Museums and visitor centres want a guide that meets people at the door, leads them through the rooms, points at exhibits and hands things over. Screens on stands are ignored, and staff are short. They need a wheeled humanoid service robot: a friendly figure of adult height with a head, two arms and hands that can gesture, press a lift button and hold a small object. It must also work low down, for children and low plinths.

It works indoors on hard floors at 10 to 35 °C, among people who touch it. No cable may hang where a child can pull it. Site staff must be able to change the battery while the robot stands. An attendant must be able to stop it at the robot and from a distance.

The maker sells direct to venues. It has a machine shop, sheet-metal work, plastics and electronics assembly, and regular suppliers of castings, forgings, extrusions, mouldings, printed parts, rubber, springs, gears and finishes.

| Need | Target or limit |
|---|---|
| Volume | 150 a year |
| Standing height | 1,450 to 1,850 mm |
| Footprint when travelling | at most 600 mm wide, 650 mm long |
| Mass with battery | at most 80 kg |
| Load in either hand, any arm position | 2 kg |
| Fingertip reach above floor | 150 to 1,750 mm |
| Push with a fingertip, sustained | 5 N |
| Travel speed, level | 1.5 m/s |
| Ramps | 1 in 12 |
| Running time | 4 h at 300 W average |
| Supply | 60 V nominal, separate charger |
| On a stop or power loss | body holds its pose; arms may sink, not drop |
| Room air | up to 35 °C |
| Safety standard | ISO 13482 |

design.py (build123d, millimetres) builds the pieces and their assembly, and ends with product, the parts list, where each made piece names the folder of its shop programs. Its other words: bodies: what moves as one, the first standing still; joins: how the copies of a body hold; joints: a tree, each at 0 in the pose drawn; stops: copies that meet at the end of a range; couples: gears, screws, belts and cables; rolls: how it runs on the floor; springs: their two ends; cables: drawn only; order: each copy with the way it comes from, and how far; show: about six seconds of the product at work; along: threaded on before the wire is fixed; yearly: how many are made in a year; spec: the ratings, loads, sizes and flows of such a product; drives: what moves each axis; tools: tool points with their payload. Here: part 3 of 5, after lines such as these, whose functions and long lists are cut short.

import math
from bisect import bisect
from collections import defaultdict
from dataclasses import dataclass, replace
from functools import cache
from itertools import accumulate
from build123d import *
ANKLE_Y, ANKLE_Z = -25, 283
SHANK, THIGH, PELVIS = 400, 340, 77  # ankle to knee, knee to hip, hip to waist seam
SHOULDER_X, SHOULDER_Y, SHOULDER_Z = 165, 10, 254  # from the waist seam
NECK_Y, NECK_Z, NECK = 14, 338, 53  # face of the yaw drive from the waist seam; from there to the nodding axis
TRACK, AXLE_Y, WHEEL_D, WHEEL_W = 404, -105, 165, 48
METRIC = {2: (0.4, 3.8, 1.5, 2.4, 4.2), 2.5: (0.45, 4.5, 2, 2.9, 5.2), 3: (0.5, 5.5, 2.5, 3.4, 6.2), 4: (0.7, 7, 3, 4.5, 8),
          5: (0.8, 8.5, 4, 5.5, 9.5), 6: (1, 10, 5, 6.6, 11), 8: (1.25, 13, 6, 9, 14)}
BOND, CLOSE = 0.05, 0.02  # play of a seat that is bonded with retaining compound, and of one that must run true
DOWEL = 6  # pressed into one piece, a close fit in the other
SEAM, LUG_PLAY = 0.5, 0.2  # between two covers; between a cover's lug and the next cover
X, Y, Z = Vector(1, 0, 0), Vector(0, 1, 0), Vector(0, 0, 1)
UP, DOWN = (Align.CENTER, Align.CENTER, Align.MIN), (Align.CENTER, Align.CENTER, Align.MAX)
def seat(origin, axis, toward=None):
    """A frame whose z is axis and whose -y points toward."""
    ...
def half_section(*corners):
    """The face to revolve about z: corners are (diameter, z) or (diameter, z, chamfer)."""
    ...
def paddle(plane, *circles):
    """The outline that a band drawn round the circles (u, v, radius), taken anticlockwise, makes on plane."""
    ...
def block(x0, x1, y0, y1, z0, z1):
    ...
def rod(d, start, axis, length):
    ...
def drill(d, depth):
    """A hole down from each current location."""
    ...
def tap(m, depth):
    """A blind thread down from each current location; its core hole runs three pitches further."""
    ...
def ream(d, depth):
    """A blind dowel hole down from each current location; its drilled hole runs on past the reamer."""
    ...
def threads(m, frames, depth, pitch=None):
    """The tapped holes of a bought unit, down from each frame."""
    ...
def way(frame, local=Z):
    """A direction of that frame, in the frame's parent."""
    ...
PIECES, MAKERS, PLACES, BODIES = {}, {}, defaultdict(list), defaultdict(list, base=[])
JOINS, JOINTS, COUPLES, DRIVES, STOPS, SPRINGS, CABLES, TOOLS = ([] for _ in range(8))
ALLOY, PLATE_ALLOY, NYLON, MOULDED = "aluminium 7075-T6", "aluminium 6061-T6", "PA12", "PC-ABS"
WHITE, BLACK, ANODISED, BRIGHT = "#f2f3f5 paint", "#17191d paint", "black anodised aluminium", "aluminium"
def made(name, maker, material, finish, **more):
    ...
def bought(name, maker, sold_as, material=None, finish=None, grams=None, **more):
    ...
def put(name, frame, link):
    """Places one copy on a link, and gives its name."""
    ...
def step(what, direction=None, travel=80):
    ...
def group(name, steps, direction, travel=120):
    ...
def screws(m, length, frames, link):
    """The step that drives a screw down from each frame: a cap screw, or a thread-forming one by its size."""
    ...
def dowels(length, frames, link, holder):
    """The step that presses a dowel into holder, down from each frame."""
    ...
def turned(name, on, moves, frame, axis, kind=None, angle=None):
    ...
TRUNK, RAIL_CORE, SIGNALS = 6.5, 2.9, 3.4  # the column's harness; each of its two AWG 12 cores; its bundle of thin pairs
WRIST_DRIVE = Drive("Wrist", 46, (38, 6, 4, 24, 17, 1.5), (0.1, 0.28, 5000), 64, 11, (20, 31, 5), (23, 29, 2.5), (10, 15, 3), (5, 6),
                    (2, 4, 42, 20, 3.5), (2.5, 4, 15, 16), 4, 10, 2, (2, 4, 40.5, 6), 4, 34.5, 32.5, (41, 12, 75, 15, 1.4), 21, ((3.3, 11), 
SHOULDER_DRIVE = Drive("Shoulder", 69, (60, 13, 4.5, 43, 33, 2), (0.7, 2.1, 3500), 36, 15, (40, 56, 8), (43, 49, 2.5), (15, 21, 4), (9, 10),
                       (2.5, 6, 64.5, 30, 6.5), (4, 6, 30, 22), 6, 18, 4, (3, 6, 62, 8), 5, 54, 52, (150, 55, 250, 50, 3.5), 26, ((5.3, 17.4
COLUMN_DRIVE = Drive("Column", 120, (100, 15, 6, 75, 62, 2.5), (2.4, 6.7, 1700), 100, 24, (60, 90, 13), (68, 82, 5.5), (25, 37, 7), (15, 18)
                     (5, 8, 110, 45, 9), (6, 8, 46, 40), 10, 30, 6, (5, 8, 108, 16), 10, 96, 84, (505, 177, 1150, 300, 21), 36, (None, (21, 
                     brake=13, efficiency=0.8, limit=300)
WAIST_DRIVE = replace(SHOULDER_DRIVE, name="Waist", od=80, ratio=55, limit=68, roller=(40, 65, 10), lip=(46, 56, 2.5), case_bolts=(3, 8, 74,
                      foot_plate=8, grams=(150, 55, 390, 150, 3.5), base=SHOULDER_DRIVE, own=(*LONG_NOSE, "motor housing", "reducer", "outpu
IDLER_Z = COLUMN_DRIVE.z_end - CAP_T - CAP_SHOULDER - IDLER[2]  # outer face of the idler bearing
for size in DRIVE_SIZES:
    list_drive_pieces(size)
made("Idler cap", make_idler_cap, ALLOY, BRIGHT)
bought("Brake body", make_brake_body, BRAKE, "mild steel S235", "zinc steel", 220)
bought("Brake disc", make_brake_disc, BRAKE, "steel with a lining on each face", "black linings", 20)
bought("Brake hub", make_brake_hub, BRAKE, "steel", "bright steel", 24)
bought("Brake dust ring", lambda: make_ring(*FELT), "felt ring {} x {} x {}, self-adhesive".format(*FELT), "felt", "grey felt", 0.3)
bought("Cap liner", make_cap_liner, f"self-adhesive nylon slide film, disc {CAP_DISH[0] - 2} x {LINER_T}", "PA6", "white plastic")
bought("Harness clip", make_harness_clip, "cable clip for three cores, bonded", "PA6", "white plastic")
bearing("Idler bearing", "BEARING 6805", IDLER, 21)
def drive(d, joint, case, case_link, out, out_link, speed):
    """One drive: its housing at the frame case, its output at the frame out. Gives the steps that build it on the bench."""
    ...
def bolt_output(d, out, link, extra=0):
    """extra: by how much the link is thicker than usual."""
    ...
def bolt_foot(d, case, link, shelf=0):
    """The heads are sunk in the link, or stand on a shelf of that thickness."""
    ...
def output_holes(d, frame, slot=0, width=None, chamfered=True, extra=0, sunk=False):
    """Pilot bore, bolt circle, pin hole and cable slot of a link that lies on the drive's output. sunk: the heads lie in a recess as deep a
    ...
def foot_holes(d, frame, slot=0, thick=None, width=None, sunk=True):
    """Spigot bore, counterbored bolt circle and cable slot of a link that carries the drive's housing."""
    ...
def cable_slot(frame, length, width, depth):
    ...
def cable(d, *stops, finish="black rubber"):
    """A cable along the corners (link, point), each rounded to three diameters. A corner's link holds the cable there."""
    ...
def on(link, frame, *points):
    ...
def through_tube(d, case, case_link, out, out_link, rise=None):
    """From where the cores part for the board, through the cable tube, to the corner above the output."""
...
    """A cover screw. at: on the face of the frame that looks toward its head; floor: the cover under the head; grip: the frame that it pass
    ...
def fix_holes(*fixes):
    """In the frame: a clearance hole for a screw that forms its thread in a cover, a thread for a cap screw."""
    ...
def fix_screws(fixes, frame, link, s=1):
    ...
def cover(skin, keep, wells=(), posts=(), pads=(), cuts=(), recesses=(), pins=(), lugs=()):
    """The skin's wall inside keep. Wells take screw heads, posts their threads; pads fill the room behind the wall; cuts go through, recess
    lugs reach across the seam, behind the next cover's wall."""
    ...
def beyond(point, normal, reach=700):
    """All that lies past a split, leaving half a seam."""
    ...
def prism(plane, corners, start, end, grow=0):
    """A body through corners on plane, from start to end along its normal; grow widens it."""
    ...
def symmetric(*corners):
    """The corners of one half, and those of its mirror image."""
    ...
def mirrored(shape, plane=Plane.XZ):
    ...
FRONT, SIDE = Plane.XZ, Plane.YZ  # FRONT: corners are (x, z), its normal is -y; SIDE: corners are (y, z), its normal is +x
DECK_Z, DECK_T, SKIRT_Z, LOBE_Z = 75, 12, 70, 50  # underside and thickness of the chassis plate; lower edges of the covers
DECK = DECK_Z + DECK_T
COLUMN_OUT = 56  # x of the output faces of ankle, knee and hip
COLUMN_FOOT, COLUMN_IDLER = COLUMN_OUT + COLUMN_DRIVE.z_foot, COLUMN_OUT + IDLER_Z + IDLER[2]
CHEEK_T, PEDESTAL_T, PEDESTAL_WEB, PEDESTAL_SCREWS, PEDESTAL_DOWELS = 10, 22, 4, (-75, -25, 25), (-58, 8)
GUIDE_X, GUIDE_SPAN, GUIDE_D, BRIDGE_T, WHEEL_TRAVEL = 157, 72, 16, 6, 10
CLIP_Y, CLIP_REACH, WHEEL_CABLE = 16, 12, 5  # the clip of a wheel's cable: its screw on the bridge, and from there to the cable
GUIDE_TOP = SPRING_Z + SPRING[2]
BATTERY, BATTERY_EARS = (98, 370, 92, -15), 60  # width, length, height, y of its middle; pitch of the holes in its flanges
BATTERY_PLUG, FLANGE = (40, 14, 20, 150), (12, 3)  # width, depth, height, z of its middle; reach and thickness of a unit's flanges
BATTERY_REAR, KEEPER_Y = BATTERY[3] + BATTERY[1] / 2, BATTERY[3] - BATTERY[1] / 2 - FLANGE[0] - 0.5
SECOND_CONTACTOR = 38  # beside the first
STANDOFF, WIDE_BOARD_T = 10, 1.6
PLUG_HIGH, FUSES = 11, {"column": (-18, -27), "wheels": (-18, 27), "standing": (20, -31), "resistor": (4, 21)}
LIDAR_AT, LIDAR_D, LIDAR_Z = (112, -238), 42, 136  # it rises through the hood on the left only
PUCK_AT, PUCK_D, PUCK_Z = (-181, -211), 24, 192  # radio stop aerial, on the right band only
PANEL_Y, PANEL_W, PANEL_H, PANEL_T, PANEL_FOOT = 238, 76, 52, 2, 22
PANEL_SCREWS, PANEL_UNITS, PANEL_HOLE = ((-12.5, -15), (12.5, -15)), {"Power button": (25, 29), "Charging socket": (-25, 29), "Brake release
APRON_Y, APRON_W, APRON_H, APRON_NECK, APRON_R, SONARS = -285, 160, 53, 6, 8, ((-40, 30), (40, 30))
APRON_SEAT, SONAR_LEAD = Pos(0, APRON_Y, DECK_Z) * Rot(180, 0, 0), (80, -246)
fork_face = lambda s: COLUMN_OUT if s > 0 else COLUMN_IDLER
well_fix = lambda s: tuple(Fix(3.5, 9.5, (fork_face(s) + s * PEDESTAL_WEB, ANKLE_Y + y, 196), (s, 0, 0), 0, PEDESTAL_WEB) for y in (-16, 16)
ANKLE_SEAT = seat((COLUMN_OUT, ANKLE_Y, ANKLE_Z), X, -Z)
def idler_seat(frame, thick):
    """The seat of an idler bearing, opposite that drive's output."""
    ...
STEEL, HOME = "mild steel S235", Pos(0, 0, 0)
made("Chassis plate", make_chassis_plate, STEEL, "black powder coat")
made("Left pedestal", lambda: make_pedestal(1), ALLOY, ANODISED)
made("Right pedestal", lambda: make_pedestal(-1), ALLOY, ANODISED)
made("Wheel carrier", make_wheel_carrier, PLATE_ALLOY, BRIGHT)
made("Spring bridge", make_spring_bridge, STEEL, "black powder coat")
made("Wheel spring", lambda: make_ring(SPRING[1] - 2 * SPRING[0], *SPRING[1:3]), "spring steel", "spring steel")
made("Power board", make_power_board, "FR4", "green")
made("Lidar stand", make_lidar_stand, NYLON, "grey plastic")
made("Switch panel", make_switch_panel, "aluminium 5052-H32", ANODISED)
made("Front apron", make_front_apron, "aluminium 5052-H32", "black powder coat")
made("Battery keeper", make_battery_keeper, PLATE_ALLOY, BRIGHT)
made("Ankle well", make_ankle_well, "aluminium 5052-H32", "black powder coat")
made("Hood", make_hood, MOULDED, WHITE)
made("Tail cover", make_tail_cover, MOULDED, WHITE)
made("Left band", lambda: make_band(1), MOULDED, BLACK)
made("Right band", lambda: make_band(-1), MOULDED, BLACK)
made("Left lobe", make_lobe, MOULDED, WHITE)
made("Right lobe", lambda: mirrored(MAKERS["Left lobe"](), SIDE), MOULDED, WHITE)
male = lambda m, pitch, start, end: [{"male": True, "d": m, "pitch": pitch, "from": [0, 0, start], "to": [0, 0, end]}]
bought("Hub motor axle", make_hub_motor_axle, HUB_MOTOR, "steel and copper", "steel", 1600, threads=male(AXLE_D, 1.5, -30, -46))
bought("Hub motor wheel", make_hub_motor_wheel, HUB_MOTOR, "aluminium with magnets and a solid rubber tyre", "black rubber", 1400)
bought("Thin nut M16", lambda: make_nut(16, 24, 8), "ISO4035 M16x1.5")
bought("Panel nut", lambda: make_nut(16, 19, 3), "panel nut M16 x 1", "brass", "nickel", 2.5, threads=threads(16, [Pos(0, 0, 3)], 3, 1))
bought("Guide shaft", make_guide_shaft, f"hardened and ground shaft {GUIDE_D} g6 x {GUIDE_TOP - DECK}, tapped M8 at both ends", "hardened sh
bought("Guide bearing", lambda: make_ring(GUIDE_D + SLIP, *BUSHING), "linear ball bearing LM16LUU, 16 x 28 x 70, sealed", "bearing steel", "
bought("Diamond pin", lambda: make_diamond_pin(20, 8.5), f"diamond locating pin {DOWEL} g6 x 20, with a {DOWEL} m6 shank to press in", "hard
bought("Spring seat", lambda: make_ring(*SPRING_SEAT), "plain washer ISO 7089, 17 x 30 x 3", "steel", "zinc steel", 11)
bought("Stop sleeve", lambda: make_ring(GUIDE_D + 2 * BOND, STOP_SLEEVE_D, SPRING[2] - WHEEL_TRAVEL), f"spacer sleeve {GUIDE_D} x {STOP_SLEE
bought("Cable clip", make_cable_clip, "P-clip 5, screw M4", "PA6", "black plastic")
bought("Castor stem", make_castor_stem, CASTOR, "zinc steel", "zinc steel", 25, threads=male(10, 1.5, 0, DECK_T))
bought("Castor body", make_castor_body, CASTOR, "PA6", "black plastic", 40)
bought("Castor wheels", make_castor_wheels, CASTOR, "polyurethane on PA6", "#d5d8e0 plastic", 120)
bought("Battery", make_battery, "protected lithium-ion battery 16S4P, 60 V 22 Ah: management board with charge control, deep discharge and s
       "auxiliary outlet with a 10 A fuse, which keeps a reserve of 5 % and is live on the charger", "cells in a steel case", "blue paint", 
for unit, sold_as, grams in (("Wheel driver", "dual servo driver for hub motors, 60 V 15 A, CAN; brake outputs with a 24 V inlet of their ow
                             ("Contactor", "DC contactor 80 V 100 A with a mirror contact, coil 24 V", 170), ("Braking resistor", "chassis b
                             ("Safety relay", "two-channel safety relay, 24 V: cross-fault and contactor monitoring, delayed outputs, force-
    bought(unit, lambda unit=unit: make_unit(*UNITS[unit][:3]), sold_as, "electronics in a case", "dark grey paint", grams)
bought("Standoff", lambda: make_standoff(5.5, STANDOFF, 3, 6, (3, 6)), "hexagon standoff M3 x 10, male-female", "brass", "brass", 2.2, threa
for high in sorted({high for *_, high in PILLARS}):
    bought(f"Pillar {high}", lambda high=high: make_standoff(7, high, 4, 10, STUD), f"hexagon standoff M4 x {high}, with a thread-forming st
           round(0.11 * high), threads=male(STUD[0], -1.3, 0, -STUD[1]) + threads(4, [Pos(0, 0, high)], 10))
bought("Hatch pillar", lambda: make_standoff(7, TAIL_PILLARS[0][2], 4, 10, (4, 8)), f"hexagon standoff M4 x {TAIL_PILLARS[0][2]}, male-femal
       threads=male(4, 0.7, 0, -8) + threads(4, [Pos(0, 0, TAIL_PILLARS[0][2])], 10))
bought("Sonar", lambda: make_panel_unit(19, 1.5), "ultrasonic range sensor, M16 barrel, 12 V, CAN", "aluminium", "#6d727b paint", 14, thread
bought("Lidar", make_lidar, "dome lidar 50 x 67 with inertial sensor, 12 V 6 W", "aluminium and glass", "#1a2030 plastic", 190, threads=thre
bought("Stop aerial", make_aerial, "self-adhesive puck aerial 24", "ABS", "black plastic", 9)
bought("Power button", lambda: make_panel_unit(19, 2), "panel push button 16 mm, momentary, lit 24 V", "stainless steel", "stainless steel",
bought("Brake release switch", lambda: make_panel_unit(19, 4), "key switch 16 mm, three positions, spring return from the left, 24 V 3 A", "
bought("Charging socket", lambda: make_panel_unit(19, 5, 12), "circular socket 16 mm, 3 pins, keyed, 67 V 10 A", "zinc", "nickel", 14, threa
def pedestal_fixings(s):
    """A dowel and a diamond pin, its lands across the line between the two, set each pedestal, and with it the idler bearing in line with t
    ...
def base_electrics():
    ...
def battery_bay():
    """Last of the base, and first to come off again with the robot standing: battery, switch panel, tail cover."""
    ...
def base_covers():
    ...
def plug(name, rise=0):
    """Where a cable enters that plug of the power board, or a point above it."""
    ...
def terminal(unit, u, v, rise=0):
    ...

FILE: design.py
def base_wiring():
    over, (side, y, z) = DECK + BATTERY[2] + 7, (BATTERY_PLUG[0] / 2, BATTERY_REAR + BATTERY_PLUG[1] / 2, BATTERY_PLUG[3])
    wire = lambda d, *points, **more: cable(d, *on("base", HOME, *points), **more)
    first, second = (lambda u, v, rise=0, beside=beside: terminal("Contactor", beside + u, v, rise) for beside in (0, SECOND_CONTACTOR))
    wire(5, (side, y, z + 5), (66, y, z + 5), (66, 80, z + 5), first(-8, 0, 160), first(-8, 0), finish="red rubber")
    wire(5, first(8, 0), first(8, 0, 152), second(8, 0, 152), second(8, 0), finish="red rubber")
    wire(5, first(8, 5), first(8, 5, 153), plug("precharge", 153), plug("precharge"), finish="red rubber")
    wire(5, second(-8, 0), second(-8, 0, 172), plug("plus", 172), plug("plus"), finish="red rubber")
    wire(5, (side, y, z - 5), (58, y, z - 5), (74, 120, z - 5), plug("minus", z - 5), plug("minus"))
    wire(2.5, (side, y + 4, z), (50, y + 4, z), (76, 138, 136), plug("standing", 136), plug("standing"), finish="red rubber")
    for contactor in (first, second):
        wire(3, plug("coil"), plug("coil", 147), contactor(0, 13, 147), contactor(0, 13))
    wire(3.5, plug("resistor"), plug("resistor", 142), (88, 30, 142), terminal("Braking resistor", 6, 24, 142), terminal("Braking resistor", 6, 24), finish="white rubber")
    wire(5, plug("wheels"), plug("wheels", 165), (56, 104, over), (-110, 62, over), terminal("Wheel driver", 8, 34, 150), terminal("Wheel driver", 8, 34))
    wire(5, plug("converter"), plug("converter", 165), (66, 96, over + 7), (-92, 74, over + 7), terminal("Converter", 3, 24, over + 7), terminal("Converter", 3, 24))
    wire(5, plug("relay"), plug("relay", 150), (70, 116, over), terminal("Safety relay", 0, 6, over), terminal("Safety relay", 0, 6))
    wire(3, plug("relay contacts"), plug("relay contacts", 150), (70, 122, over), terminal("Safety relay", 0, 12, over), terminal("Safety relay", 0, 12))
    wire(4, (*LIDAR_AT, LIDAR_Z), (*LIDAR_AT, DECK + 16), (140, LIDAR_AT[1], DECK + 16), (136, -190, 168), plug("lidar", 168), plug("lidar"))
    (x0, drop), (x1, _), back = *SONARS, APRON_Y + 24
    wire(2.5, (x0, back, DECK_Z - drop), (x0, back + 10, DECK_Z - drop), (x1 - 3, back + 10, DECK_Z - drop), (x1 - 3, back, DECK_Z - drop))
    wire(2.5, (x1 + 3, back, DECK_Z - drop), (x1 + 3, SONAR_LEAD[1], DECK_Z - drop), (*SONAR_LEAD, DECK_Z - drop), (*SONAR_LEAD, 150), (84, -200, 158), (124, -80, 160), plug("sonar", 160), plug("sonar"))
    wire(2, (*PUCK_AT, PUCK_Z), (*PUCK_AT, 172), (-138, -172, 172), (-138, 50, 172), terminal("Safety relay", 0, -16, 172), terminal("Safety relay", 0, -16))
    *to_battery, (middle, key) = PANEL_UNITS.values()
    for (u, rise), d in zip(to_battery, (3, 5)):
        wire(d, (u, PANEL_Y - 24, DECK + rise), (u, y, DECK + rise), (0.6 * u, y, z - BATTERY_PLUG[2] / 2))
    wire(3, (middle, PANEL_Y - 24, DECK + key), (middle, 198, DECK + key), (30, 198, 128), (92, 180, 128), plug("key", 128), plug("key"))
    x, z, y = GUIDE_X - CLIP_REACH, GUIDE_TOP + BRIDGE_T + WHEEL_CABLE / 2 + 1.5, AXLE_Y - 8  # each wheel's cable passes the clip on its bridge, and hangs free from there
    routes = {-1: (terminal("Wheel driver", 8, -20), terminal("Wheel driver", 8, -20, z), (-x, -24, z)),
              1: (terminal("Wheel driver", -8, 34), terminal("Wheel driver", -8, 34, 150), (-100, 88, over), (110, 88, over), (x, 20, z))}
    for s, side in ((1, "left"), (-1, "right")):
        cable(WHEEL_CABLE, *on("base", HOME, *routes[s], (s * x, y, z), (s * 110, y, z)),
              *on(f"{side} wheel carrier", HOME, (s * 110, AXLE_Y, WHEEL_D / 2), (s * ((TRACK - WHEEL_W - 6) / 2 - 46), AXLE_Y, WHEEL_D / 2)))


# ---------------------------------------------------------------- Folding column
WEB_X = COLUMN_FOOT - COLUMN_DRIVE.foot_plate  # outer face of the eyes of shank and pelvis
BEAM, BEAM_FLANGE = (22, 22, 5, 55), 8  # half depth, x of the flanges' edges, web, where the flanges start from each axis
CLOSER_T, CLOSER_END, CLOSER_PITCH = 3, 70, 41  # the plate that closes the shank's channel into a box: thickness, its ends from each axis, pitch of its screws
CLOSER_SCREWS = [(s * (BEAM[0] - BEAM_FLANGE / 2), SHANK / 2 + k * CLOSER_PITCH) for s in (-1, 1) for k in range(-3, 4)]
CONNECTOR, THIGH_CONNECTOR_Y, THIGH_FLOOR = (9, 20, 36), 4, 3  # where two drives' pigtails meet; its place and floor in the thigh plate's pocket
COLUMN_SPLIT = -26  # seam between each column cover and its lid
RIB, COLUMN_RIB_X = 1.6, 32  # thickness of the covers' ribs; their edge in the shank's lid
SPACER = (-46, -10, 128, 202)  # front, rear, low, high
SPACER_WEB, SPACER_Y = 5, -28
SPACER_DOWELS = [(SPACER_Y, z) for z in (SPACER[2] + 6, SPACER[3] - 6)]
SPACER_SCREWS = [(y + k * 10, z) for k in (-1, 1) for y, z in SPACER_DOWELS]
CHEEK_X, SIDE_X = 42, 70  # inner face of the black cheeks; their seam with the white side covers
THIGH_PANEL = ((-64, 74, 5), (-63, 150, 400), (-43, 266, 5), (42, 266, 6), (36, 218, 60), (9, 174, 200), (-26, 74, 5))
WAIST_FACE, WAIST_BACKING = 76, 5  # output face of the waist drive above the hip axis; by how much the shelf under it is thicker than usual
SHANK_FIX = tuple(Fix(2.9, 16, (WEB_X, 9, z), (-1, 0, 0), 2, BEAM[2]) for z in (125, SHANK - 125))
PELVIS_FIX = tuple(Fix(2.9, 19, (WEB_X, y, 52), (-1, 0, 0), 2, COLUMN_DRIVE.foot_plate) for y in (-46, 46))
PANEL_FIX = tuple(Fix(2.9, 16, (x, SPACER_Y + SPACER_WEB / 2, 165), (0, 1, 0), 3, SPACER_WEB) for x in (-22, 22))
thigh_fix = lambda s: tuple(Fix(2.9, 19, (fork_face(s) + s * CHEEK_T, -24, z), (s, 0, 0), 2, CHEEK_T) for z in (96, 244))
column_seat = lambda z, toward: seat((COLUMN_OUT, 0, z), X, toward)
WAIST_OUT = seat((0, 0, WAIST_FACE), -Z, -X)

def make_shank_frame():
    half, edge, wall, clear = BEAM
    inner = half - BEAM_FLANGE
    with BuildPart() as shank:
        with BuildSketch(SIDE.offset(WEB_X)) as eyes:
            with Locations((0, 0), (0, SHANK)):
                Circle(COLUMN_DRIVE.od / 2)
            Rectangle(2 * half, SHANK, align=(Align.CENTER, Align.MIN))
            fillet([v for v in eyes.vertices() if abs(abs(v.X) - half) < 0.01], 40)
        extrude(amount=COLUMN_DRIVE.foot_plate)
        add(block(WEB_X, edge, -half, half, clear, SHANK - clear) - [rod(COLUMN_DRIVE.od + 3, (COLUMN_FOOT, 0, z), X, 60) for z in (0, SHANK)])
        add(block(COLUMN_FOOT, edge, -inner, inner, 0, SHANK), mode=Mode.SUBTRACT)
        add(prism(SIDE, symmetric((0, 76), (inner, 76, 8.5), (inner, SHANK - 76, 8.5), (0, SHANK - 76)), WEB_X + wall, edge), mode=Mode.SUBTRACT)
        with Locations(*[seat((edge, y, z), X) for y, z in CLOSER_SCREWS]):
            tap(4, 10.5)
        foot_holes(COLUMN_DRIVE, column_seat(0, Z), 84)
        foot_holes(COLUMN_DRIVE, column_seat(SHANK, -Z), 84)
        fix_holes(*SHANK_FIX)
    return shank.part


def make_shank_plate():
    """Lies on z = 0, along y from the ankle's axis; the cover's posts pass through it."""
    with BuildPart() as plate:
        with BuildSketch():
            with Locations((0, SHANK / 2)):
                RectangleRounded(2 * BEAM[0], SHANK - 2 * CLOSER_END, 3)
            with Locations(*CLOSER_SCREWS):
                Circle(METRIC[4][3] / 2, mode=Mode.SUBTRACT)
            with Locations(*[f.at[1:] for f in SHANK_FIX]):
                Circle(SHANK_FIX[0].sizes[2] / 2 + 0.6, mode=Mode.SUBTRACT)
        extrude(amount=CLOSER_T)
    return plate.part


def make_trunk_connector():
    """Plug and socket, mated along z; it lies on x = 0."""
    with BuildPart() as connector:
        Box(*CONNECTOR, align=(Align.MIN, Align.CENTER, Align.CENTER))
        chamfer(connector.edges().filter_by(Axis.Z).group_by(Axis.X)[-1], 2)
    return connector.part


def make_thigh_plate(s):
    face = fork_face(s)
    with BuildPart() as plate:
        extrude(paddle(SIDE.offset(face), (0, 0, 38), (0, THIGH, 38), (-27, 165, 23)), CHEEK_T, dir=s * X)
        add(prism(SIDE, ((-8, 44, 8.5), (30, 44, 8.5), (30, THIGH - 44, 8.5), (-8, THIGH - 44, 8.5)), face + s * THIGH_FLOOR, face + s * CHEEK_T), mode=Mode.SUBTRACT)
        for z, toward in ((0, Z), (THIGH, -Z)):
            output_holes(COLUMN_DRIVE, column_seat(z, toward), 52) if s > 0 else idler_seat(column_seat(z, toward), CHEEK_T)
        with Locations(*[seat((face + s * CHEEK_T, y, z), s * X) for y, z in SPACER_SCREWS]):
            drill(METRIC[5][3], CHEEK_T)
            drill(METRIC[5][4], 5)
        with Locations(*[seat((face + s * CHEEK_T, y, z), s * X) for y, z in SPACER_DOWELS]):
            drill(DOWEL + CLOSE, CHEEK_T)
        fix_holes(*thigh_fix(s))
    return plate.part


def make_thigh_spacer():
    front, rear, low, high = SPACER
    pocket = ((COLUMN_IDLER + 8, low + 12, 8.5), (COLUMN_OUT - 8, low + 12, 8.5), (COLUMN_OUT - 8, high - 12, 8.5), (COLUMN_IDLER + 8, high - 12, 8.5))
    with BuildPart() as spacer:
        add(block(COLUMN_IDLER, COLUMN_OUT, front, rear, low, high))
        add([prism(FRONT, pocket, -SPACER_Y + SPACER_WEB / 2, -front), prism(FRONT, pocket, -rear, -SPACER_Y - SPACER_WEB / 2)], mode=Mode.SUBTRACT)
        with Locations(*[seat((fork_face(s), y, z), s * X) for s in (-1, 1) for y, z in SPACER_SCREWS]):
            tap(5, 13)
        with Locations(*[seat((fork_face(s), y, z), s * X) for s in (-1, 1) for y, z in SPACER_DOWELS]):
            ream(DOWEL, 11.5)
        fix_holes(*PANEL_FIX)
    return spacer.part


def make_pelvis_frame():
    top, under, half = WAIST_FACE, WAIST_FACE - WAIST_DRIVE.out_plate - WAIST_BACKING, 28
    with BuildPart() as pelvis:
        extrude(paddle(SIDE.offset(WEB_X), (0, 0, 60), (46, 52, 5), (half + 2, top - 4, 4), (-half - 2, top - 4, 4), (-46, 52, 5)), COLUMN_DRIVE.foot_plate, dir=X)
        extrude(paddle(Plane.XY.offset(under), (WEB_X + 5, 5 - half, 5), (0, 0, half), (WEB_X + 5, half - 5, 5)), top - under, dir=Z)
        foot_holes(COLUMN_DRIVE, column_seat(0, Z), 62)
        output_holes(WAIST_DRIVE, WAIST_OUT, 24, 7, extra=WAIST_BACKING)
        fix_holes(*PELVIS_FIX)
    return pelvis.part


def drive_openings(heights):
    """Where a column drive passes a cover: its housing on the left, its spigot on the right."""
    return [rod(d + 1.2, (0, 0, z), s * X, 60) for z in heights for s, d in ((1, COLUMN_DRIVE.od), (-1, COLUMN_DRIVE.spigot))]


def ribs(edge, beyond_wall, heights):
    """Across a flat cover, from their free edge to its wall."""
    return [block(edge, beyond_wall, -90, 90, z - RIB / 2, z + RIB / 2) for z in heights]


def make_shank_cover():
    return cover(SHANK_SKIN, beyond((COLUMN_SPLIT, 0, 0), X), posts=SHANK_FIX, cuts=drive_openings((0, SHANK)))


def make_shank_lid():
    return cover(SHANK_SKIN, beyond((COLUMN_SPLIT, 0, 0), -X), wells=SHANK_FIX, pads=ribs(-COLUMN_RIB_X, -60, range(100, SHANK - 99, 100)), cuts=drive_openings((0, SHANK)))


def make_pelvis_cover(s):
    keep, fixes = beyond((COLUMN_SPLIT, 0, 0), s * X), {"posts" if s > 0 else "wells": PELVIS_FIX}
    with BuildPart() as pelvis:
        add(cover(PELVIS_SKIN, keep, cuts=drive_openings((0,)), **fixes))
        belt = Solid.extrude(Face(section(PELVIS - 5, -61, 61, -65.5, 57.5, 2.8, 2.8, 0)), Z * 5)  # the waist's lower lip, over the cheeks
        add((belt & keep) - block(-39.4, 39.4, -58, 50, 0, 100))
    return pelvis.part


def make_thigh_cheek(s):
    fixes = [Fix(f.m, f.length, (s * f.at[0], *f.at[1:]), (1, 0, 0), f.floor, f.grip) for f in thigh_fix(s)]
    bore = (COLUMN_DRIVE.od if s > 0 else COLUMN_DRIVE.spigot) + 1.2
    cuts = [rod(bore, (30, 0, z), X, 19) for z in (0, THIGH)] + [block(30, 50, SPACER[0] - 0.5, SPACER[1] + 0.5, SPACER[2] - 0.5, SPACER[3] + 0.5)]
    cheek = cover(THIGH_SKIN, beyond((SIDE_X, 0, 0), -X), posts=fixes, cuts=cuts)
    return cheek if s > 0 else mirrored(cheek, SIDE)


def make_thigh_side_cover(s):
    fixes = [Fix(f.m, f.length, (s * f.at[0], *f.at[1:]), (1, 0, 0), f.floor, f.grip) for f in thigh_fix(s)]
    side = cover(THIGH_SKIN, beyond((SIDE_X, 0, 0), X), wells=fixes, pads=ribs(SIDE_X + 4, 100, range(50, THIGH, 80)))
    return side if s > 0 else mirrored(side, SIDE)


class PanelSkin:
    """The front and back of the thigh, between the cheeks."""

    @cache
    def body(self, depth=0):
        half = CHEEK_X - SEAM + depth
        return prism(SIDE, THIGH_PANEL, -half, half, -2.2 * depth)


PANEL_SKIN = PanelSkin()


def make_thigh_panel(s):
    return cover(PANEL_SKIN, beyond((0, SPACER_Y, 0), s * Y), **{"wells" if s > 0 else "posts": PANEL_FIX})


made("Shank frame", make_shank_frame, ALLOY, BRIGHT)
made("Shank plate", make_shank_plate, PLATE_ALLOY, BRIGHT)
bought("Trunk connector", make_trunk_connector, "keyed in-line plug and socket, 2 x 35 A and 12 signal contacts, 100 V, on an adhesive foot", "PA6 and brass", "#e0b020 plastic", 14)
made("Thigh spacer", make_thigh_spacer, ALLOY, BRIGHT)
made("Pelvis frame", make_pelvis_frame, ALLOY, BRIGHT)
made("Shank cover", make_shank_cover, NYLON, WHITE)
made("Shank lid", make_shank_lid, NYLON, WHITE)
made("Pelvis cover", lambda: make_pelvis_cover(1), NYLON, WHITE)
made("Pelvis lid", lambda: make_pelvis_cover(-1), NYLON, WHITE)
made("Thigh front panel", lambda: make_thigh_panel(-1), NYLON, WHITE)
made("Thigh rear panel", lambda: make_thigh_panel(1), NYLON, WHITE)
SIDES = ((1, "Left"), (-1, "Right"))
for s, side in SIDES:
    made(f"{side} thigh plate", lambda s=s: make_thigh_plate(s), ALLOY, BRIGHT)
    made(f"{side} thigh cheek", lambda s=s: make_thigh_cheek(s), NYLON, BLACK)
    made(f"{side} thigh side cover", lambda s=s: make_thigh_side_cover(s), NYLON, WHITE)


def idler(case, inner_link, outer_link, holder):
    rings = [put(f"Idler bearing {ring} ring", case * Pos(0, 0, IDLER_Z), link) for ring, link in (("outer", outer_link), ("inner", inner_link))]
    JOINS.append([rings[0], holder, "press"])
    return step(rings, X, 20)


def column():
    """Shank, thigh and pelvis on the chassis. Gives the steps, the chest's frame and the waist drive's frame."""
    d = COLUMN_DRIVE
    shank = turned("ankle", "base", "shank", Pos(0, ANKLE_Y, ANKLE_Z), X)
    thigh = turned("knee", "shank", "thigh", shank * Pos(0, 0, SHANK), -X)
    pelvis = turned("hip", "thigh", "pelvis", thigh * Pos(0, 0, THIGH), X)
    chest = turned("waist", "pelvis", "chest", pelvis * Pos(0, 0, PELVIS), Z)
    ankle, knee, hip = shank * column_seat(0, Z), shank * column_seat(SHANK, -Z), pelvis * column_seat(0, Z)
    knee_out, hip_out, waist_out = thigh * column_seat(0, Z), thigh * column_seat(THIGH, -Z), pelvis * WAIST_OUT
    waist = chest * seat((0, 0, WAIST_FACE - PELVIS), -Z, Y)

    frame, left_plate, spacer = put("Shank frame", shank, "shank"), put("Left thigh plate", thigh, "thigh"), put("Thigh spacer", thigh, "thigh")
    closer, shank_floor, thigh_floor = shank * Location(SIDE.offset(BEAM[1])), WEB_X + BEAM[2], COLUMN_OUT + THIGH_FLOOR
    connectors = put("Trunk connector", shank * Pos(shank_floor, 0, SHANK / 2), "shank"), put("Trunk connector", thigh * Pos(thigh_floor, THIGH_CONNECTOR_Y, THIGH / 2), "thigh")
    JOINS.extend([connector, holder, "glue"] for connector, holder in zip(connectors, (frame, left_plate)))

    bench = [step(frame),
             *group("ankle drive", drive(d, "ankle", ankle, "shank", ANKLE_SEAT, "base", 60), X), bolt_foot(d, ankle, "shank"),
             *group("knee drive", drive(d, "knee", knee, "shank", knee_out, "thigh", 90), X), bolt_foot(d, knee, "shank"),
             step(connectors[0], X), step(put("Shank plate", closer, "shank"), X), screws(4, 12, [closer * Pos(*p, CLOSER_T) for p in CLOSER_SCREWS], "shank"),
             step(put("Shank cover", shank, "shank"), X, 120), step(put("Shank lid", shank, "shank"), -X, 60), fix_screws(SHANK_FIX, shank, "shank")]
    steps = [{"group": "shank", "steps": bench}, {"put": ["@shank"], "path": [[-30, 0, 0], [0, 0, 200]]}]
    pedestal = put("Right pedestal", HOME, "base")
    steps += [bolt_output(d, ANKLE_SEAT, "base"), *group("right pedestal", [step(pedestal), idler(ankle, "shank", "base", pedestal)], -X, 30), *pedestal_fixings(-1),
              fix_screws(well_fix(-1), HOME, "base"), *base_electrics(), *base_covers(), *battery_bay()]

    spacer_screws = lambda s: screws(5, 16, [thigh * seat((fork_face(s) + s * 5, y, z), s * X) for y, z in SPACER_SCREWS], "thigh")
    pins = [dowels(20, [thigh * seat((fork_face(s) + s * CHEEK_T, y, z), s * X) for y, z in SPACER_DOWELS], "thigh", spacer) for s in (-1, 1)]
    steps += group("thigh", [step(left_plate), *group("thigh spacer", [step(spacer), *pins], -X), spacer_screws(1),
                             step(put("Left thigh cheek", thigh, "thigh"), -X, 130)], X, 130)
    steps += [bolt_output(d, knee_out, "thigh"), step(put("Thigh front panel", thigh, "thigh"), way(thigh, -Y)), step(put("Thigh rear panel", thigh, "thigh"), way(thigh, Y)),
              fix_screws(PANEL_FIX, thigh, "thigh")]
    steps += group("pelvis", [step(put("Pelvis frame", pelvis, "pelvis")),
                              *group("waist drive", drive(WAIST_DRIVE, "waist", waist, "chest", waist_out, "pelvis", 120), Z), bolt_output(WAIST_DRIVE, waist_out, "pelvis", WAIST_BACKING),
                              *group("hip drive", drive(d, "hip", hip, "pelvis", hip_out, "thigh", 90), X), bolt_foot(d, hip, "pelvis"),
                              step(put("Pelvis cover", pelvis, "pelvis"), X, 120), step(put("Pelvis lid", pelvis, "pelvis"), -X, 60), fix_screws(PELVIS_FIX, pelvis, "pelvis")], -X, 150)
    plate = put("Right thigh plate", thigh, "thigh")
    steps += [bolt_output(d, hip_out, "thigh"), step(put("Right thigh cheek", thigh, "thigh"), -X),
              *group("right thigh plate", [step(plate), idler(knee, "shank", "thigh", plate), idler(hip, "pelvis", "thigh", plate)], -X, 40), spacer_screws(-1),
              step(connectors[1], X, 30)]
    for s, side in SIDES:
        steps += [step(put(f"{side} thigh side cover", thigh, "thigh"), s * X, 40), fix_screws(thigh_fix(s), thigh, "thigh")]

    # Each drive has its two pigtails from the bench. They meet in the connectors; the hip's runs on through the waist, bare ends first.
    cable(TRUNK, *through_tube(d, ankle, "shank", ANKLE_SEAT, "base"), *on("base", HOME, (COLUMN_OUT + 6.3, ANKLE_Y, 255), (100, -18, 185), plug("column", 165), plug("column")))
    x, half = CONNECTOR[0] / 2, CONNECTOR[2] / 2
    for case, z, s in ((ankle, 0, 1), (knee, SHANK, -1)):
        cable(TRUNK, *from_board(d, case, "shank"), *on("shank", shank, (WEB_X + 4.5, 0, z + s * 66), (shank_floor + x, 0, z + s * 84), (shank_floor + x, 0, SHANK / 2 - s * half)))
    for case, link, out, z, s in ((knee, "shank", knee_out, 0, 1), (hip, "pelvis", hip_out, THIGH, -1)):
        cable(TRUNK, *through_tube(d, case, link, out, "thigh", 6.5),
              *on("thigh", thigh, (COLUMN_OUT + 6.5, 0, z + s * 80), *((thigh_floor + x, THIGH_CONNECTOR_Y, THIGH / 2 - s * gap) for gap in (half + 24, half))))
    # Two cores side by side and the signal bundle: size, colour, place in the waist's tube, height in the shelf's slot, and the way on to the chest board or the computer
    for size, colour, (u, v), low, onward in ((RAIL_CORE, "red", (0.9, 1.5), 66, stud_loop("plus")), (RAIL_CORE, "black", (0.9, -1.5), 66, stud_loop("minus")),
                                              (SIGNALS, "black", (-1.8, 0), 68.7, ((-1.8, 0, SADDLE_Z + 8), (0, 12, SADDLE_Z + 26), (0, 12, COMPUTER[3] - COMPUTER[2] / 2)))):
        rise = 40 - low
        cable(size, *on("pelvis", pelvis, (rise - 9.5, v, 37), (rise, v, 46.5), (rise, v, low), (u, v, low)), *on("chest", chest, (u, v, SADDLE_Z + 1), *onward), finish=f"{colour} rubber")
    return steps, chest, waist


# ---------------------------------------------------------------- Chest, neck and head
RIB_X, RIB_T, RIB_HALF = 46, 6, 35  # inner face, thickness and half depth of the two chest ribs
SADDLE_Z = WAIST_FACE - PELVIS - WAIST_DRIVE.z_foot
SADDLE_T, SADDLE_H, SADDLE_CHEEK, RIB_SINK = 11, 35, 11, 2  # the saddle's plate, the height and thickness of its cheeks; how deep their screws' heads lie in a rib
NECK_DECK_T, TRAY_T, CHEST_SPLIT, BACK_SPLIT = 5, 3, 6, 184
PITCH_OUT = RIB_X + RIB_T - SHOULDER_DRIVE.z_foot
SHOULDER_RIM = (86, 1.3)  # the covers' rim is faced back where the shoulder link's corners pass over it: diameter, gap
NECK_DECK = NECK_Z + WRIST_DRIVE.z_foot - NECK_DECK_T
TRAY_Y, TRAY_FOOT = SHOULDER_Y - RIB_HALF, SADDLE_Z + SADDLE_T + 1
SADDLE_SCREWS, SADDLE_DOWELS = ([(SHOULDER_Y + s * 11.5, SADDLE_Z + z) for s in (-1, 1) for z in rows] for rows in ((6, 29), (15.5,)))
RIB_THREADS, RIB_NECK = (168, 216), (18, SADDLE_Z + 22)  # heights of the threads in its edges; half depth and height of the lowest
TRAY_SCREWS = [(s * (RIB_X + RIB_T / 2), z) for s in (-1, 1) for z in RIB_THREADS]
DECK_SCREWS = [(s * (RIB_X + RIB_T / 2), SHOULDER_Y + y) for s in (-1, 1) for y in (-26, 26)]
COMPUTER, COMPUTER_SCREWS = (86, 48, 96, 166), [(x, z) for x in (-30, 30) for z in (130, 200)]  # width, depth, height, z of its middle
# The computer's blower draws 4 l/s from outside through a duct, and blows through the ribs' windows; the air leaves past the waist's and the shoulders' drives, about 18 K warmer
FAN_D, DUCT, DUCT_EAR = 64, (70, 8, 1.6), (42, 12, 3)  # the duct: width, corner radius, wall; its ears: reach from the fan's axis, width, thickness
DUCT_SCREWS = [seat((0, TRAY_Y + COMPUTER[1], COMPUTER[3] + s * DUCT_EAR[0]), Y) for s in (-1, 1)]
VENT, INTAKE, LOW_OUTLET, HIGH_OUTLET = (27, 4, 6.5), ((4, 134, 7), (4, 187, 2)), (4, 22, 8), (28, 243, 5)  # a slot: length, height, pitch; each field: inner x, lowest z, rows
SPEAKER, SPEAKER_Z, HORN, GRILLE = (60, 30, 17), 260, (57, 18, 1.5), (2, 13, 3.5)  # width, height, depth; the collar's duct on it: width, height, wall; a slot: width, height, pitch
STOP_AT = (0, 70, 246)
# The chest board shares the rail out through fuses: width, height, z of its middle; its screws, plugs and studs from there, seen from behind
CHEST_BOARD, CHEST_BOARD_SCREWS = (66, 43, 95.5), [(u, v) for u in (-28.5, 28.5) for v in (-17, 17)]
CHEST_PLUGS = {"plus": (-7, -14), "minus": (7, -14), "standing in": (-19, -15), "stop in": (19, -15), "computer": (-14.5, -3), "stop button": (14.5, -3), "waist": (-26.5, -1), "neck": (26.5, -1),
               "left arm": (-17.5, 16), "right arm": (17.5, 16), "left pitch": (-17.5, 7.5), "right pitch": (17.5, 7.5)}
CHEST_BOARD_SEAT = seat((0, TRAY_Y + STANDOFF, CHEST_BOARD[2]), Y, -Z)
BREAST_EDGE = symmetric((0, 248), (44, 251, 50), (62, 270, 4), (104, 269, 6), (77, 194, 300), (47, 110, 200), (43, -5), (0, -5))
COLLAR_EDGE = symmetric((0, 248), (44, 251, 50), (62, 270), (0, 270))
FLANK_VIEW = Plane((0, 0, 0), x_dir=(1, 1, 0), z_dir=(1, -1, 0))  # from the front left
FLANK_EDGE = ((0, -5), (5, 105, 120), (55, BACK_SPLIT - SEAM / 2), (130, BACK_SPLIT - SEAM / 2), (130, -5))
tray_fix = lambda x, z: tuple(Fix(2.9, 9.5, (s * x, TRAY_Y, z), (0, 1, 0), 0, TRAY_T) for s in (-1, 1))
BREAST_FIX, COLLAR_FIX, FLANK_FIX = tray_fix(33, 228) + tray_fix(25, 105), tray_fix(38, 259), tray_fix(81, 184)
back_fix = lambda s, half, z: Fix(3, 10, (s * (RIB_X + RIB_T / 2), SHOULDER_Y + half, z), (0, 1, 0), 4)
YOKE_FIX = tuple(back_fix(s, RIB_HALF, RIB_THREADS[1]) for s in (-1, 1))
side_fix = lambda s: (back_fix(s, RIB_HALF, RIB_THREADS[0]), back_fix(s, *RIB_NECK))
NECK_SEAT, NOD_SEAT = seat((0, NECK_Y, NECK_Z), Z, Y), seat((-WRIST_DRIVE.z_foot / 2, 0, 0), X, Z)
NECK_FIX = tuple(Fix(2, 8, (x, 12.5, z), (0, 1, 0), 4) for x, z in ((WRIST_DRIVE.z_foot / 2 + 0.5, 21), (-10, 4)))
NECK_LUGS = ((33, 45, 4, 16), (-33, -45, 4, 16), (-6, 6, 88.5, 95))  # from and to in x and in z
NECK_TIE = (Fix(2.2, 13, (9, 8, 15), (0, 1, 0), 4),)
BROW_Z, BROW_T, BROW_X, BROW_REAR = 96, 4, 25, 58  # the plate that carries all in the head
CAMERA, WINDOW = (74, 26, 24, -79), (64, 24, 2, -87)  # width, depth, height, front; width, height, thickness, seat
JAW_LINE, JAW_REAR = (-72, -15, 0.36), 48  # the head's lower edge passes (y, z) at this slope
VISOR_EDGE = ((-120, 28), (-66, 30, 60), (-22, 48, 30), (4, 74, 30), (JAW_REAR, 86, 4), (JAW_REAR, 116, 4), (-30, 105, 200), (-120, 103))
JAW_FIX = tuple(Fix(2.2, 13, (x, -44, BROW_Z + BROW_T), (0, 0, 1), 0, BROW_T) for x in (-39, 39))
VISOR_FIX = tuple(Fix(3, 6, (x, -66, BROW_Z + BROW_T), (0, 0, 1), 2.2, BROW_T) for x in (-26, 26))
HELMET_FIX = tuple(Fix(2, 8, (x, BROW_REAR, BROW_Z + BROW_T / 2), (0, 1, 0), 4) for x in (-16, 16))
BROW_SCREWS, CAMERA_SCREWS, BROW_LEADS = [(BROW_X + 0.5, y) for y in (-22, 22)], [(x, -57) for x in (-12, 12)], (-8, 10)
# The microphone array hangs under the helmet's crown, and each microphone has a duct of its own to the outside
MIC_SEAT, MIC_T, MIC_DUCT, MIC_PORTS, MIC_SCREWS = Pos(0, 6, 156) * Rot(180, 0, 0), 2, (2, 6), [(x, y) for x in (-16, 16) for y in (-16, 16)], [(0, y) for y in (-22, 22)]
MIC_FIX = tuple(Fix(2.2, 6.5, tuple((MIC_SEAT * Pos(*p, MIC_T)).position), (0, 0, -1), 0, MIC_T) for p in MIC_SCREWS)


def make_waist_saddle():
    d = WAIST_DRIVE
    with BuildPart() as saddle:
        with BuildSketch(Plane.XY.offset(SADDLE_Z)) as plan:
            Circle(d.foot_d / 2)
            with Locations((0, SHOULDER_Y)):
                Rectangle(2 * RIB_X, 36)
            fillet([v for v in plan.vertices() if abs(v.X) < RIB_X - 1 and abs(v.Y) > 1], 5.5)
        extrude(amount=SADDLE_T)
        for s in (-1, 1):
            add(block(s * (RIB_X - SADDLE_CHEEK), s * RIB_X, SHOULDER_Y - 17, SHOULDER_Y + 17, SADDLE_Z, SADDLE_Z + SADDLE_H))
            for y, z in SADDLE_SCREWS:
                with Locations(seat((s * RIB_X, y, z), s * X)):
                    tap(5, 10) if z < SADDLE_Z + SADDLE_T else drill(5, SADDLE_CHEEK)
            with Locations(*[seat((s * RIB_X, y, z), s * X) for y, z in SADDLE_DOWELS]):
                drill(DOWEL, SADDLE_CHEEK)
        foot_holes(d, seat((0, 0, WAIST_FACE - PELVIS), -Z, Y), 0, SADDLE_T)
    return saddle.part


def make_chest_rib():
    """The left one, about its middle plane; the right one is the same, turned round."""
    half = RIB_HALF
    with BuildPart() as rib:
        add(prism(SIDE, symmetric((0, SADDLE_Z), (RIB_NECK[0], SADDLE_Z, 3), (RIB_NECK[0], 98, 40), (half, 150, 40), (half, NECK_DECK, 4), (0, NECK_DECK)), RIB_X, RIB_X + RIB_T))
        add(prism(SIDE, symmetric((0, 112), (9, 112, 6), (20, 150, 20), (20, 205, 6), (0, 205)), RIB_X, RIB_X + RIB_T), mode=Mode.SUBTRACT)
        foot_holes(SHOULDER_DRIVE, seat((PITCH_OUT, 0, SHOULDER_Z), X, -Z), 0, RIB_T)
        with Locations(*[seat((RIB_X + RIB_T, y - SHOULDER_Y, z), X) for y, z in SADDLE_SCREWS]):
            drill(METRIC[5][3], RIB_T)
            drill(METRIC[5][4], RIB_SINK)
        with Locations(*[seat((RIB_X + RIB_T, y - SHOULDER_Y, z), X) for y, z in SADDLE_DOWELS]):
            drill(DOWEL + CLOSE, RIB_T)
        with Locations(*[seat((RIB_X + RIB_T / 2, s * y, z), s * Y) for s in (-1, 1) for y, z in (RIB_NECK, *((half, z) for z in RIB_THREADS))]):
            tap(3, 7)
        with Locations(*[(x, y - SHOULDER_Y, NECK_DECK) for x, y in DECK_SCREWS if x > 0]):
            tap(3, 6)
    return rib.part


def make_neck_deck():
    with BuildPart() as deck:
        with BuildSketch(Plane.XY.offset(NECK_DECK)):
            with Locations((0, SHOULDER_Y)):
                RectangleRounded(2 * (RIB_X + RIB_T + 1), 62, 5)
        extrude(amount=NECK_DECK_T)
        foot_holes(WRIST_DRIVE, NECK_SEAT, 0, NECK_DECK_T)
        with Locations(*[(*p, NECK_DECK + NECK_DECK_T) for p in DECK_SCREWS]):
            drill(METRIC[3][3], NECK_DECK_T)
    return deck.part


def make_chest_tray():
    with BuildPart() as tray:
        add(prism(FRONT, symmetric((0, TRAY_FOOT), (34, TRAY_FOOT, 4), (44, 140), (87, 178, 4), (87, 192, 4), (54, 208, 6), (54, 260, 5), (34, 276, 5), (0, 276)), -TRAY_Y, TRAY_T - TRAY_Y))
        with Locations(*[seat((x, TRAY_Y, z), Y) for x, z in TRAY_SCREWS + COMPUTER_SCREWS]):
            drill(METRIC[3][3], TRAY_T)
        with Locations(seat((0, TRAY_Y, SPEAKER_Z), Y)):
            drill(8, TRAY_T)
        with Locations(*[CHEST_BOARD_SEAT * Pos(*p, -STANDOFF) for p in CHEST_BOARD_SCREWS]):
            drill(3, TRAY_T)
        fix_holes(*BREAST_FIX, *COLLAR_FIX, *FLANK_FIX)
    return tray.part


def make_chest_board():
    with BuildPart() as board:
        Box(*CHEST_BOARD[:2], WIDE_BOARD_T, align=UP)
        with Locations(*[(*p, WIDE_BOARD_T) for p in CHEST_BOARD_SCREWS]):
            drill(3.2, WIDE_BOARD_T)
    return board.part


def chest_plug(name, y=None):
    """Where a cable enters that plug of the chest board, or a point behind it."""
    x, behind, z = (CHEST_BOARD_SEAT * Pos(*CHEST_PLUGS[name], PLUG_HIGH)).position
    return x, behind if y is None else y, z


def stud_loop(name):
    """A core rises out of the waist's tube and loops down to its stud, which leaves it length to twist."""
    x, top = chest_plug(name)[0], CHEST_BOARD[2] + 8
    return (x / 2, 2, top), (x, 24, top), chest_plug(name, 24), chest_plug(name)


def make_computer():
    width, deep, high, z = COMPUTER
    with BuildPart() as computer:
        add(block(-width / 2, width / 2, TRAY_Y, TRAY_Y + deep, z - high / 2, z + high / 2))
        with BuildSketch(FRONT.offset(-TRAY_Y - deep)):  # the blower's mouth
            with Locations((0, z)):
                Circle(FAN_D / 2)
                Circle(12, mode=Mode.SUBTRACT)
        extrude(amount=10, mode=Mode.SUBTRACT)
        with Locations(*[(s * width / 2, TRAY_Y + deep - 12, z + k * 5) for s in (-1, 1) for k in range(-4, 6)]):  # the heat sink's outlets
            Box(width - 28, 19, 3.5, mode=Mode.SUBTRACT)
        with Locations(*computer_threads()):
            drill(3, 7)
    return computer.part


def computer_threads():
    return [seat((x, TRAY_Y, z), -Y) for x, z in COMPUTER_SCREWS] + DUCT_SCREWS


def make_air_duct():
    """From the blower's mouth to the slots in the back."""
    (width, corner, wall), (reach, ear, thick), face = DUCT, DUCT_EAR, FRONT.offset(-TRAY_Y - COMPUTER[1]) * Pos(0, COMPUTER[3])
    with BuildPart() as duct:
        with BuildSketch(face):
            RectangleRounded(width, width, corner)
        extrude(amount=-80)
        with BuildSketch(face):
            SlotCenterToCenter(2 * reach, ear, rotation=90)
        extrude(amount=-thick)
        with BuildSketch(face):
            RectangleRounded(width - 2 * wall, width - 2 * wall, corner - wall)
            with Locations((0, -reach), (0, reach)):
                Circle(METRIC[3][3] / 2)
        extrude(amount=-80, mode=Mode.SUBTRACT)
        add(CHEST_SKIN.body(1.3), mode=Mode.INTERSECT)
    return duct.part


def make_speaker():
    """Its back lies on z = 0."""
    width, high, deep = SPEAKER
    with BuildPart() as speaker:
        with BuildSketch():
            RectangleRounded(width, high, 3)
        extrude(amount=deep)
        with BuildSketch(Plane.XY.offset(deep)):  # the cone
            SlotOverall(HORN[0] - 6, HORN[1] - 4)
        extrude(amount=-2, mode=Mode.SUBTRACT)
    return speaker.part


def make_stop_button():
    with BuildPart() as button:
        revolve(half_section((0, 20), (30, 20, 3), (30, 11), (14, 11), (14, 4), (20, 4), (20, 0), (16, 0), (16, -12), (14, -12), (14, -28), (0, -28)), Axis.Z)
    return button.part


def shoulder_openings():
    faced, gap = SHOULDER_RIM
    return [rod(d, (s * x, SHOULDER_Y, SHOULDER_Z), s * X, 70) for s in (-1, 1) for d, x in ((SHOULDER_DRIVE.od + 1.4, 60), (faced, PITCH_OUT - gap))]


def make_breast_plate():
    return cover(CHEST_SKIN, prism(FRONT, BREAST_EDGE, 15, 120), posts=BREAST_FIX)


def make_collar_grille():
    keep = prism(FRONT, COLLAR_EDGE, 15, 120) - prism(FRONT, BREAST_EDGE, 10, 130, SEAM)
    (width, high, wall), (slot, tall, pitch), face = HORN, GRILLE, TRAY_Y - TRAY_T - SPEAKER[2]
    toward_front = lambda x, w, h: block(x - w / 2, x + w / 2, face, -100, SPEAKER_Z - h / 2, SPEAKER_Z + h / 2)
    horn = toward_front(0, width, high) - toward_front(0, width - 2 * wall, high - 2 * wall)  # it stands on the speaker's gasket
    return cover(CHEST_SKIN, keep, posts=COLLAR_FIX, pads=[horn], cuts=[toward_front(k * pitch, slot, tall) for k in range(-7, 8)])


def back_vents(*fields, sides=(1,)):
    length, high, pitch = VENT
    return [block(s * x, s * (x + length), 30, 120, z + k * pitch, z + k * pitch + high) for x, z, rows in fields for k in range(rows) for s in sides]


def make_chest_front():
    keep = beyond((0, CHEST_SPLIT, 0), -Y) - prism(FRONT, BREAST_EDGE, 14.5, 130, SEAM) - prism(FRONT, COLLAR_EDGE, 14.5, 130, SEAM)
    flank = prism(FLANK_VIEW, FLANK_EDGE, 20, 130, SEAM)
    return cover(CHEST_SKIN, keep - flank - flank.mirror(SIDE), posts=FLANK_FIX, cuts=shoulder_openings())


def make_chest_yoke():
    keep, (x, y, z) = beyond((0, CHEST_SPLIT, 0), Y) & beyond((0, 0, BACK_SPLIT), Z), STOP_AT
    cuts = [*shoulder_openings(), rod(38, STOP_AT, Y, 30), rod(PANEL_HOLE, (x, y - 5, z), Y, 10), *back_vents(INTAKE[1], HIGH_OUTLET, sides=(-1, 1))]
    return cover(CHEST_SKIN, keep, wells=YOKE_FIX, pads=[rod(44, (x, y - 3, z), Y, 30)], cuts=cuts)


def make_back_cover():
    """The left one; it comes round the side of the waist."""
    keep = block(SEAM / 2, 130, CHEST_SPLIT + SEAM / 2, 130, -5, BACK_SPLIT - SEAM / 2) + prism(FLANK_VIEW, FLANK_EDGE, 20, 130)
    return cover(CHEST_SKIN, keep, wells=side_fix(1), cuts=back_vents(INTAKE[0], LOW_OUTLET))


def make_cross_link(length, *fixes):
    """From a small drive's output at z = 0 to the foot of the next, which lies across, length further down."""
    d = WRIST_DRIVE
    foot, half = -d.z_foot / 2, 12.5
    with BuildPart() as link:
        with BuildSketch(FRONT.offset(-foot)) as side:
            with Locations((0, -length)):
                Circle(d.foot_d / 2)
            Rectangle(2 * half, length, align=(Align.CENTER, Align.MAX))
            fillet([v for v in side.vertices() if abs(abs(v.X) - half) < 0.01 and v.Y < -1], 18)
        extrude(amount=-d.foot_plate)
        add((Solid.extrude(side.sketch.face(), -Y * HEEL) & block(-30, 30, 0, 30, 0, d.od / 2 - 3 - length)) - rod(d.od + 1, (0, 0, -length), Y, 30))
        with BuildSketch():
            Circle(half)
            Rectangle(2 * half, foot, align=(Align.CENTER, Align.MIN))
        extrude(amount=-d.out_plate - CROSS_FLANGE)
        output_holes(d, seat((0, 0, 0), -Z, Y), extra=CROSS_FLANGE)
        foot_holes(d, seat((0, -foot, -length), -Y, Z))
        cable_slot(seat((0, foot - HEEL, -length), Y, Z), 42, 4.5, HEEL + d.foot_plate)
        fix_holes(*fixes)
    return link.part


NECK_LINK = seat((0, 0, 0), -Z, X)  # the neck's link is the forearm's shape, stood on its head


def make_neck_link():
    frames = [NECK_LINK.inverse() * f.frame() for f in NECK_FIX]
    return make_cross_link(NECK, *(replace(f, at=tuple(at.position), axis=tuple(way(at))) for f, at in zip(NECK_FIX, frames)))

def make_neck_cover(s):
    """The slot's outer edge, which runs aslant through the wall, ends in a land."""
    fan, edge, radius = ((-15, NECK - 15), (15, NECK - 15), (45, NECK + 12), (45, NECK + 50), (-50, NECK + 50), (-50, NECK + 5)), 29.2, 26.5
    rim = paddle(SIDE.offset(edge), *((0 if s > 0 else 1.4, z, radius) for z in (0, NECK)))
    slot = prism(SIDE, fan, -WRIST_DRIVE.z_foot / 2 - 0.6, edge + 2) - Solid.extrude(rim, X * 3)
    fixes = {"wells": NECK_FIX + NECK_TIE} if s > 0 else {"posts": NECK_TIE, "lugs": [block(x0, x1, -3, 6, z0, z1) for x0, x1, z0, z1 in NECK_LUGS]}
    return cover(NECK_SKIN, beyond((0, 2, 0), s * Y), cuts=[slot], **fixes)


def make_head_stalk():
    face = -WRIST_DRIVE.z_foot / 2
    with BuildPart() as stalk:
        add(prism(SIDE, symmetric((0, -12.5), (12.5, -12.5, 12), (12.5, 48, 30), (28, BROW_Z - 12, 6), (28, BROW_Z), (0, BROW_Z)), face, face + 7))
        add(block(face + WRIST_DRIVE.out_plate, face + 8, -40, 40, -20, BROW_Z - 14), mode=Mode.SUBTRACT)
        output_holes(WRIST_DRIVE, NOD_SEAT, 56)
        with Locations(*[(*p, BROW_Z) for p in BROW_SCREWS]):
            tap(3, 7)
    return stalk.part


def make_brow_plate():
    with BuildPart() as brow:
        add(prism(Plane.XY, symmetric((0, -72), (32, -72, 4), (45, -48, 6), (45, -36, 4), (32, -30, 4), (32, BROW_REAR, 6), (0, BROW_REAR)), BROW_Z, BROW_Z + BROW_T))
        with Locations(*[(*p, BROW_Z + BROW_T) for p in BROW_SCREWS + CAMERA_SCREWS]):
            drill(METRIC[3][3], BROW_T)
        with Locations((*BROW_LEADS, BROW_Z + BROW_T)):
            drill(14, BROW_T)
        fix_holes(*JAW_FIX, *VISOR_FIX, *HELMET_FIX)
    return brow.part


def make_camera():
    width, deep, high, front = CAMERA
    with BuildPart() as camera:
        add(prism(FRONT, symmetric((0, BROW_Z - high), (width / 2, BROW_Z - high, 8), (width / 2, BROW_Z, 8), (0, BROW_Z)), -front - deep, -front))
        with Locations(*[seat((x, front, BROW_Z - high / 2), -Y) for x in (-22, 0, 22)]):
            drill(10, 1)
        with Locations(*[(*p, BROW_Z) for p in CAMERA_SCREWS]):
            drill(3, 6)
    return camera.part


def make_microphone_array():
    """Its ports lie in z = 0."""
    with BuildPart() as array:
        Cylinder(27, MIC_T, align=UP)
        Cylinder(16, 6, align=UP)
        with Locations(*[(*p, MIC_T) for p in MIC_SCREWS]):
            drill(MIC_FIX[0].sizes[0], MIC_T)
        with Locations(*[seat((*p, 0), -Z) for p in MIC_PORTS]):
            drill(1, 1)
    return array.part


def window_shape(grow, start, end):
    (width, high, *_), z = WINDOW, BROW_Z - CAMERA[2] / 2
    half, low, top = width / 2 + grow, z - high / 2 - grow, z + high / 2 + grow
    return prism(FRONT, symmetric((0, low), (half, low, 9 + grow), (half, top, 9 + grow), (0, top)), -start, -end)


def make_camera_window():
    with BuildPart() as window:
        add(window_shape(0, WINDOW[3], WINDOW[3] - WINDOW[2]))
    return window.part


def jaw_line(side=1):
    """All that lies above it, or below."""
    y, z, slope = JAW_LINE
    return beyond((0, y, z), side * Vector(0, -slope, 1).normalized())


def make_visor():
    face, top = WINDOW[3], BROW_Z + BROW_T
    pads = [window_shape(3, face + 2, -120), block(-80, 80, -120, -61, top, top + 2.2)]
    cuts = [window_shape(0.3, face, -120), window_shape(-3, face + 5, -120), *(rod(METRIC[3][3], f.at, Z, 4) for f in VISOR_FIX)]
    return cover(HEAD_SKIN, prism(SIDE, VISOR_EDGE, -100, 100), pads=pads, cuts=cuts)


def make_jaw():
    keep = (jaw_line() & prism(SIDE, ((-130, -40), (JAW_REAR, -40), (JAW_REAR, 95), (-130, 95)), -100, 100)) - prism(SIDE, VISOR_EDGE, -110, 110, SEAM)
    return cover(HEAD_SKIN, keep, posts=JAW_FIX, cuts=[Pos(0, 0, 2 * SEAM) * jaw_line(-1)])


def make_helmet():
    keep = jaw_line() - prism(SIDE, ((-130, -40), (JAW_REAR + SEAM, -40), (JAW_REAR + SEAM, 100), (-130, 100)), -110, 110) - prism(SIDE, VISOR_EDGE, -110, 110, SEAM)
    bores, ducts = ([rod(d, (MIC_SEAT * Pos(*p)).position, Z, 30) for p in MIC_PORTS] for d in MIC_DUCT)
    return cover(HEAD_SKIN, keep, wells=HELMET_FIX, posts=MIC_FIX, pads=ducts, cuts=bores)


made("Waist saddle", make_waist_saddle, PLATE_ALLOY, BRIGHT)
made("Chest rib", make_chest_rib, PLATE_ALLOY, BRIGHT)
made("Neck deck", make_neck_deck, PLATE_ALLOY, BRIGHT)
made("Chest tray", make_chest_tray, "aluminium 5052-H32", BRIGHT)
made("Chest board", make_chest_board, "FR4", "green")
made("Air duct", make_air_duct, NYLON, "grey plastic")
made("Neck link", make_neck_link, ALLOY, BRIGHT)
made("Head stalk", make_head_stalk, ALLOY, ANODISED)
made("Brow plate", make_brow_plate, "aluminium 5052-H32", ANODISED)
made("Breast plate", make_breast_plate, NYLON, WHITE)
made("Collar grille", make_collar_grille, NYLON, "#8b93a3 paint")
made("Chest front", make_chest_front, NYLON, BLACK)
made("Chest yoke", make_chest_yoke, NYLON, BLACK)
made("Left back cover", make_back_cover, NYLON, WHITE)
made("Right back cover", lambda: mirrored(MAKERS["Left back cover"](), SIDE), NYLON, WHITE)
made("Neck front", lambda: make_neck_cover(-1), NYLON, BLACK)
made("Neck back", lambda: make_neck_cover(1), NYLON, BLACK)
made("Visor", make_visor, NYLON, "#07080a paint")
made("Camera window", make_camera_window, "acrylic", "#14161c plastic")
made("Jaw", make_jaw, NYLON, WHITE)
made("Helmet", make_helmet, NYLON, WHITE)
bought("Computer", make_computer, "robot computer with a 12 V blower fan (5 l/s), Wi-Fi, audio amplifier and 4 CAN-FD ports, 60 V 60 W", "electronics on an aluminium heat sink", "dark grey paint", 720,
       threads=threads(3, computer_threads(), 7))
bought("Speaker", make_speaker, "loudspeaker in a sealed box {} x {} x {}, 4 ohm, 5 W, with a gasket round its cone".format(*SPEAKER), "ABS, steel and neodymium", "black plastic", 32)
bought("Stop button", make_stop_button, "latching mushroom stop switch, M16 barrel, two break contacts", "PA6", "#c8201a plastic", 20, threads=male(16, 1, 0, -12))
bought("Depth camera", make_camera, "stereo depth camera with colour, USB, 5 V 3 W", "aluminium and glass", "dark grey paint", 70, threads=threads(3, [Pos(*p, BROW_Z) for p in CAMERA_SCREWS], 6))
bought("Microphone array", make_microphone_array, "four-microphone array with USB hub, 5 V, a gasket and mesh on each port", "FR4 and plastic", "black plastic", 14)
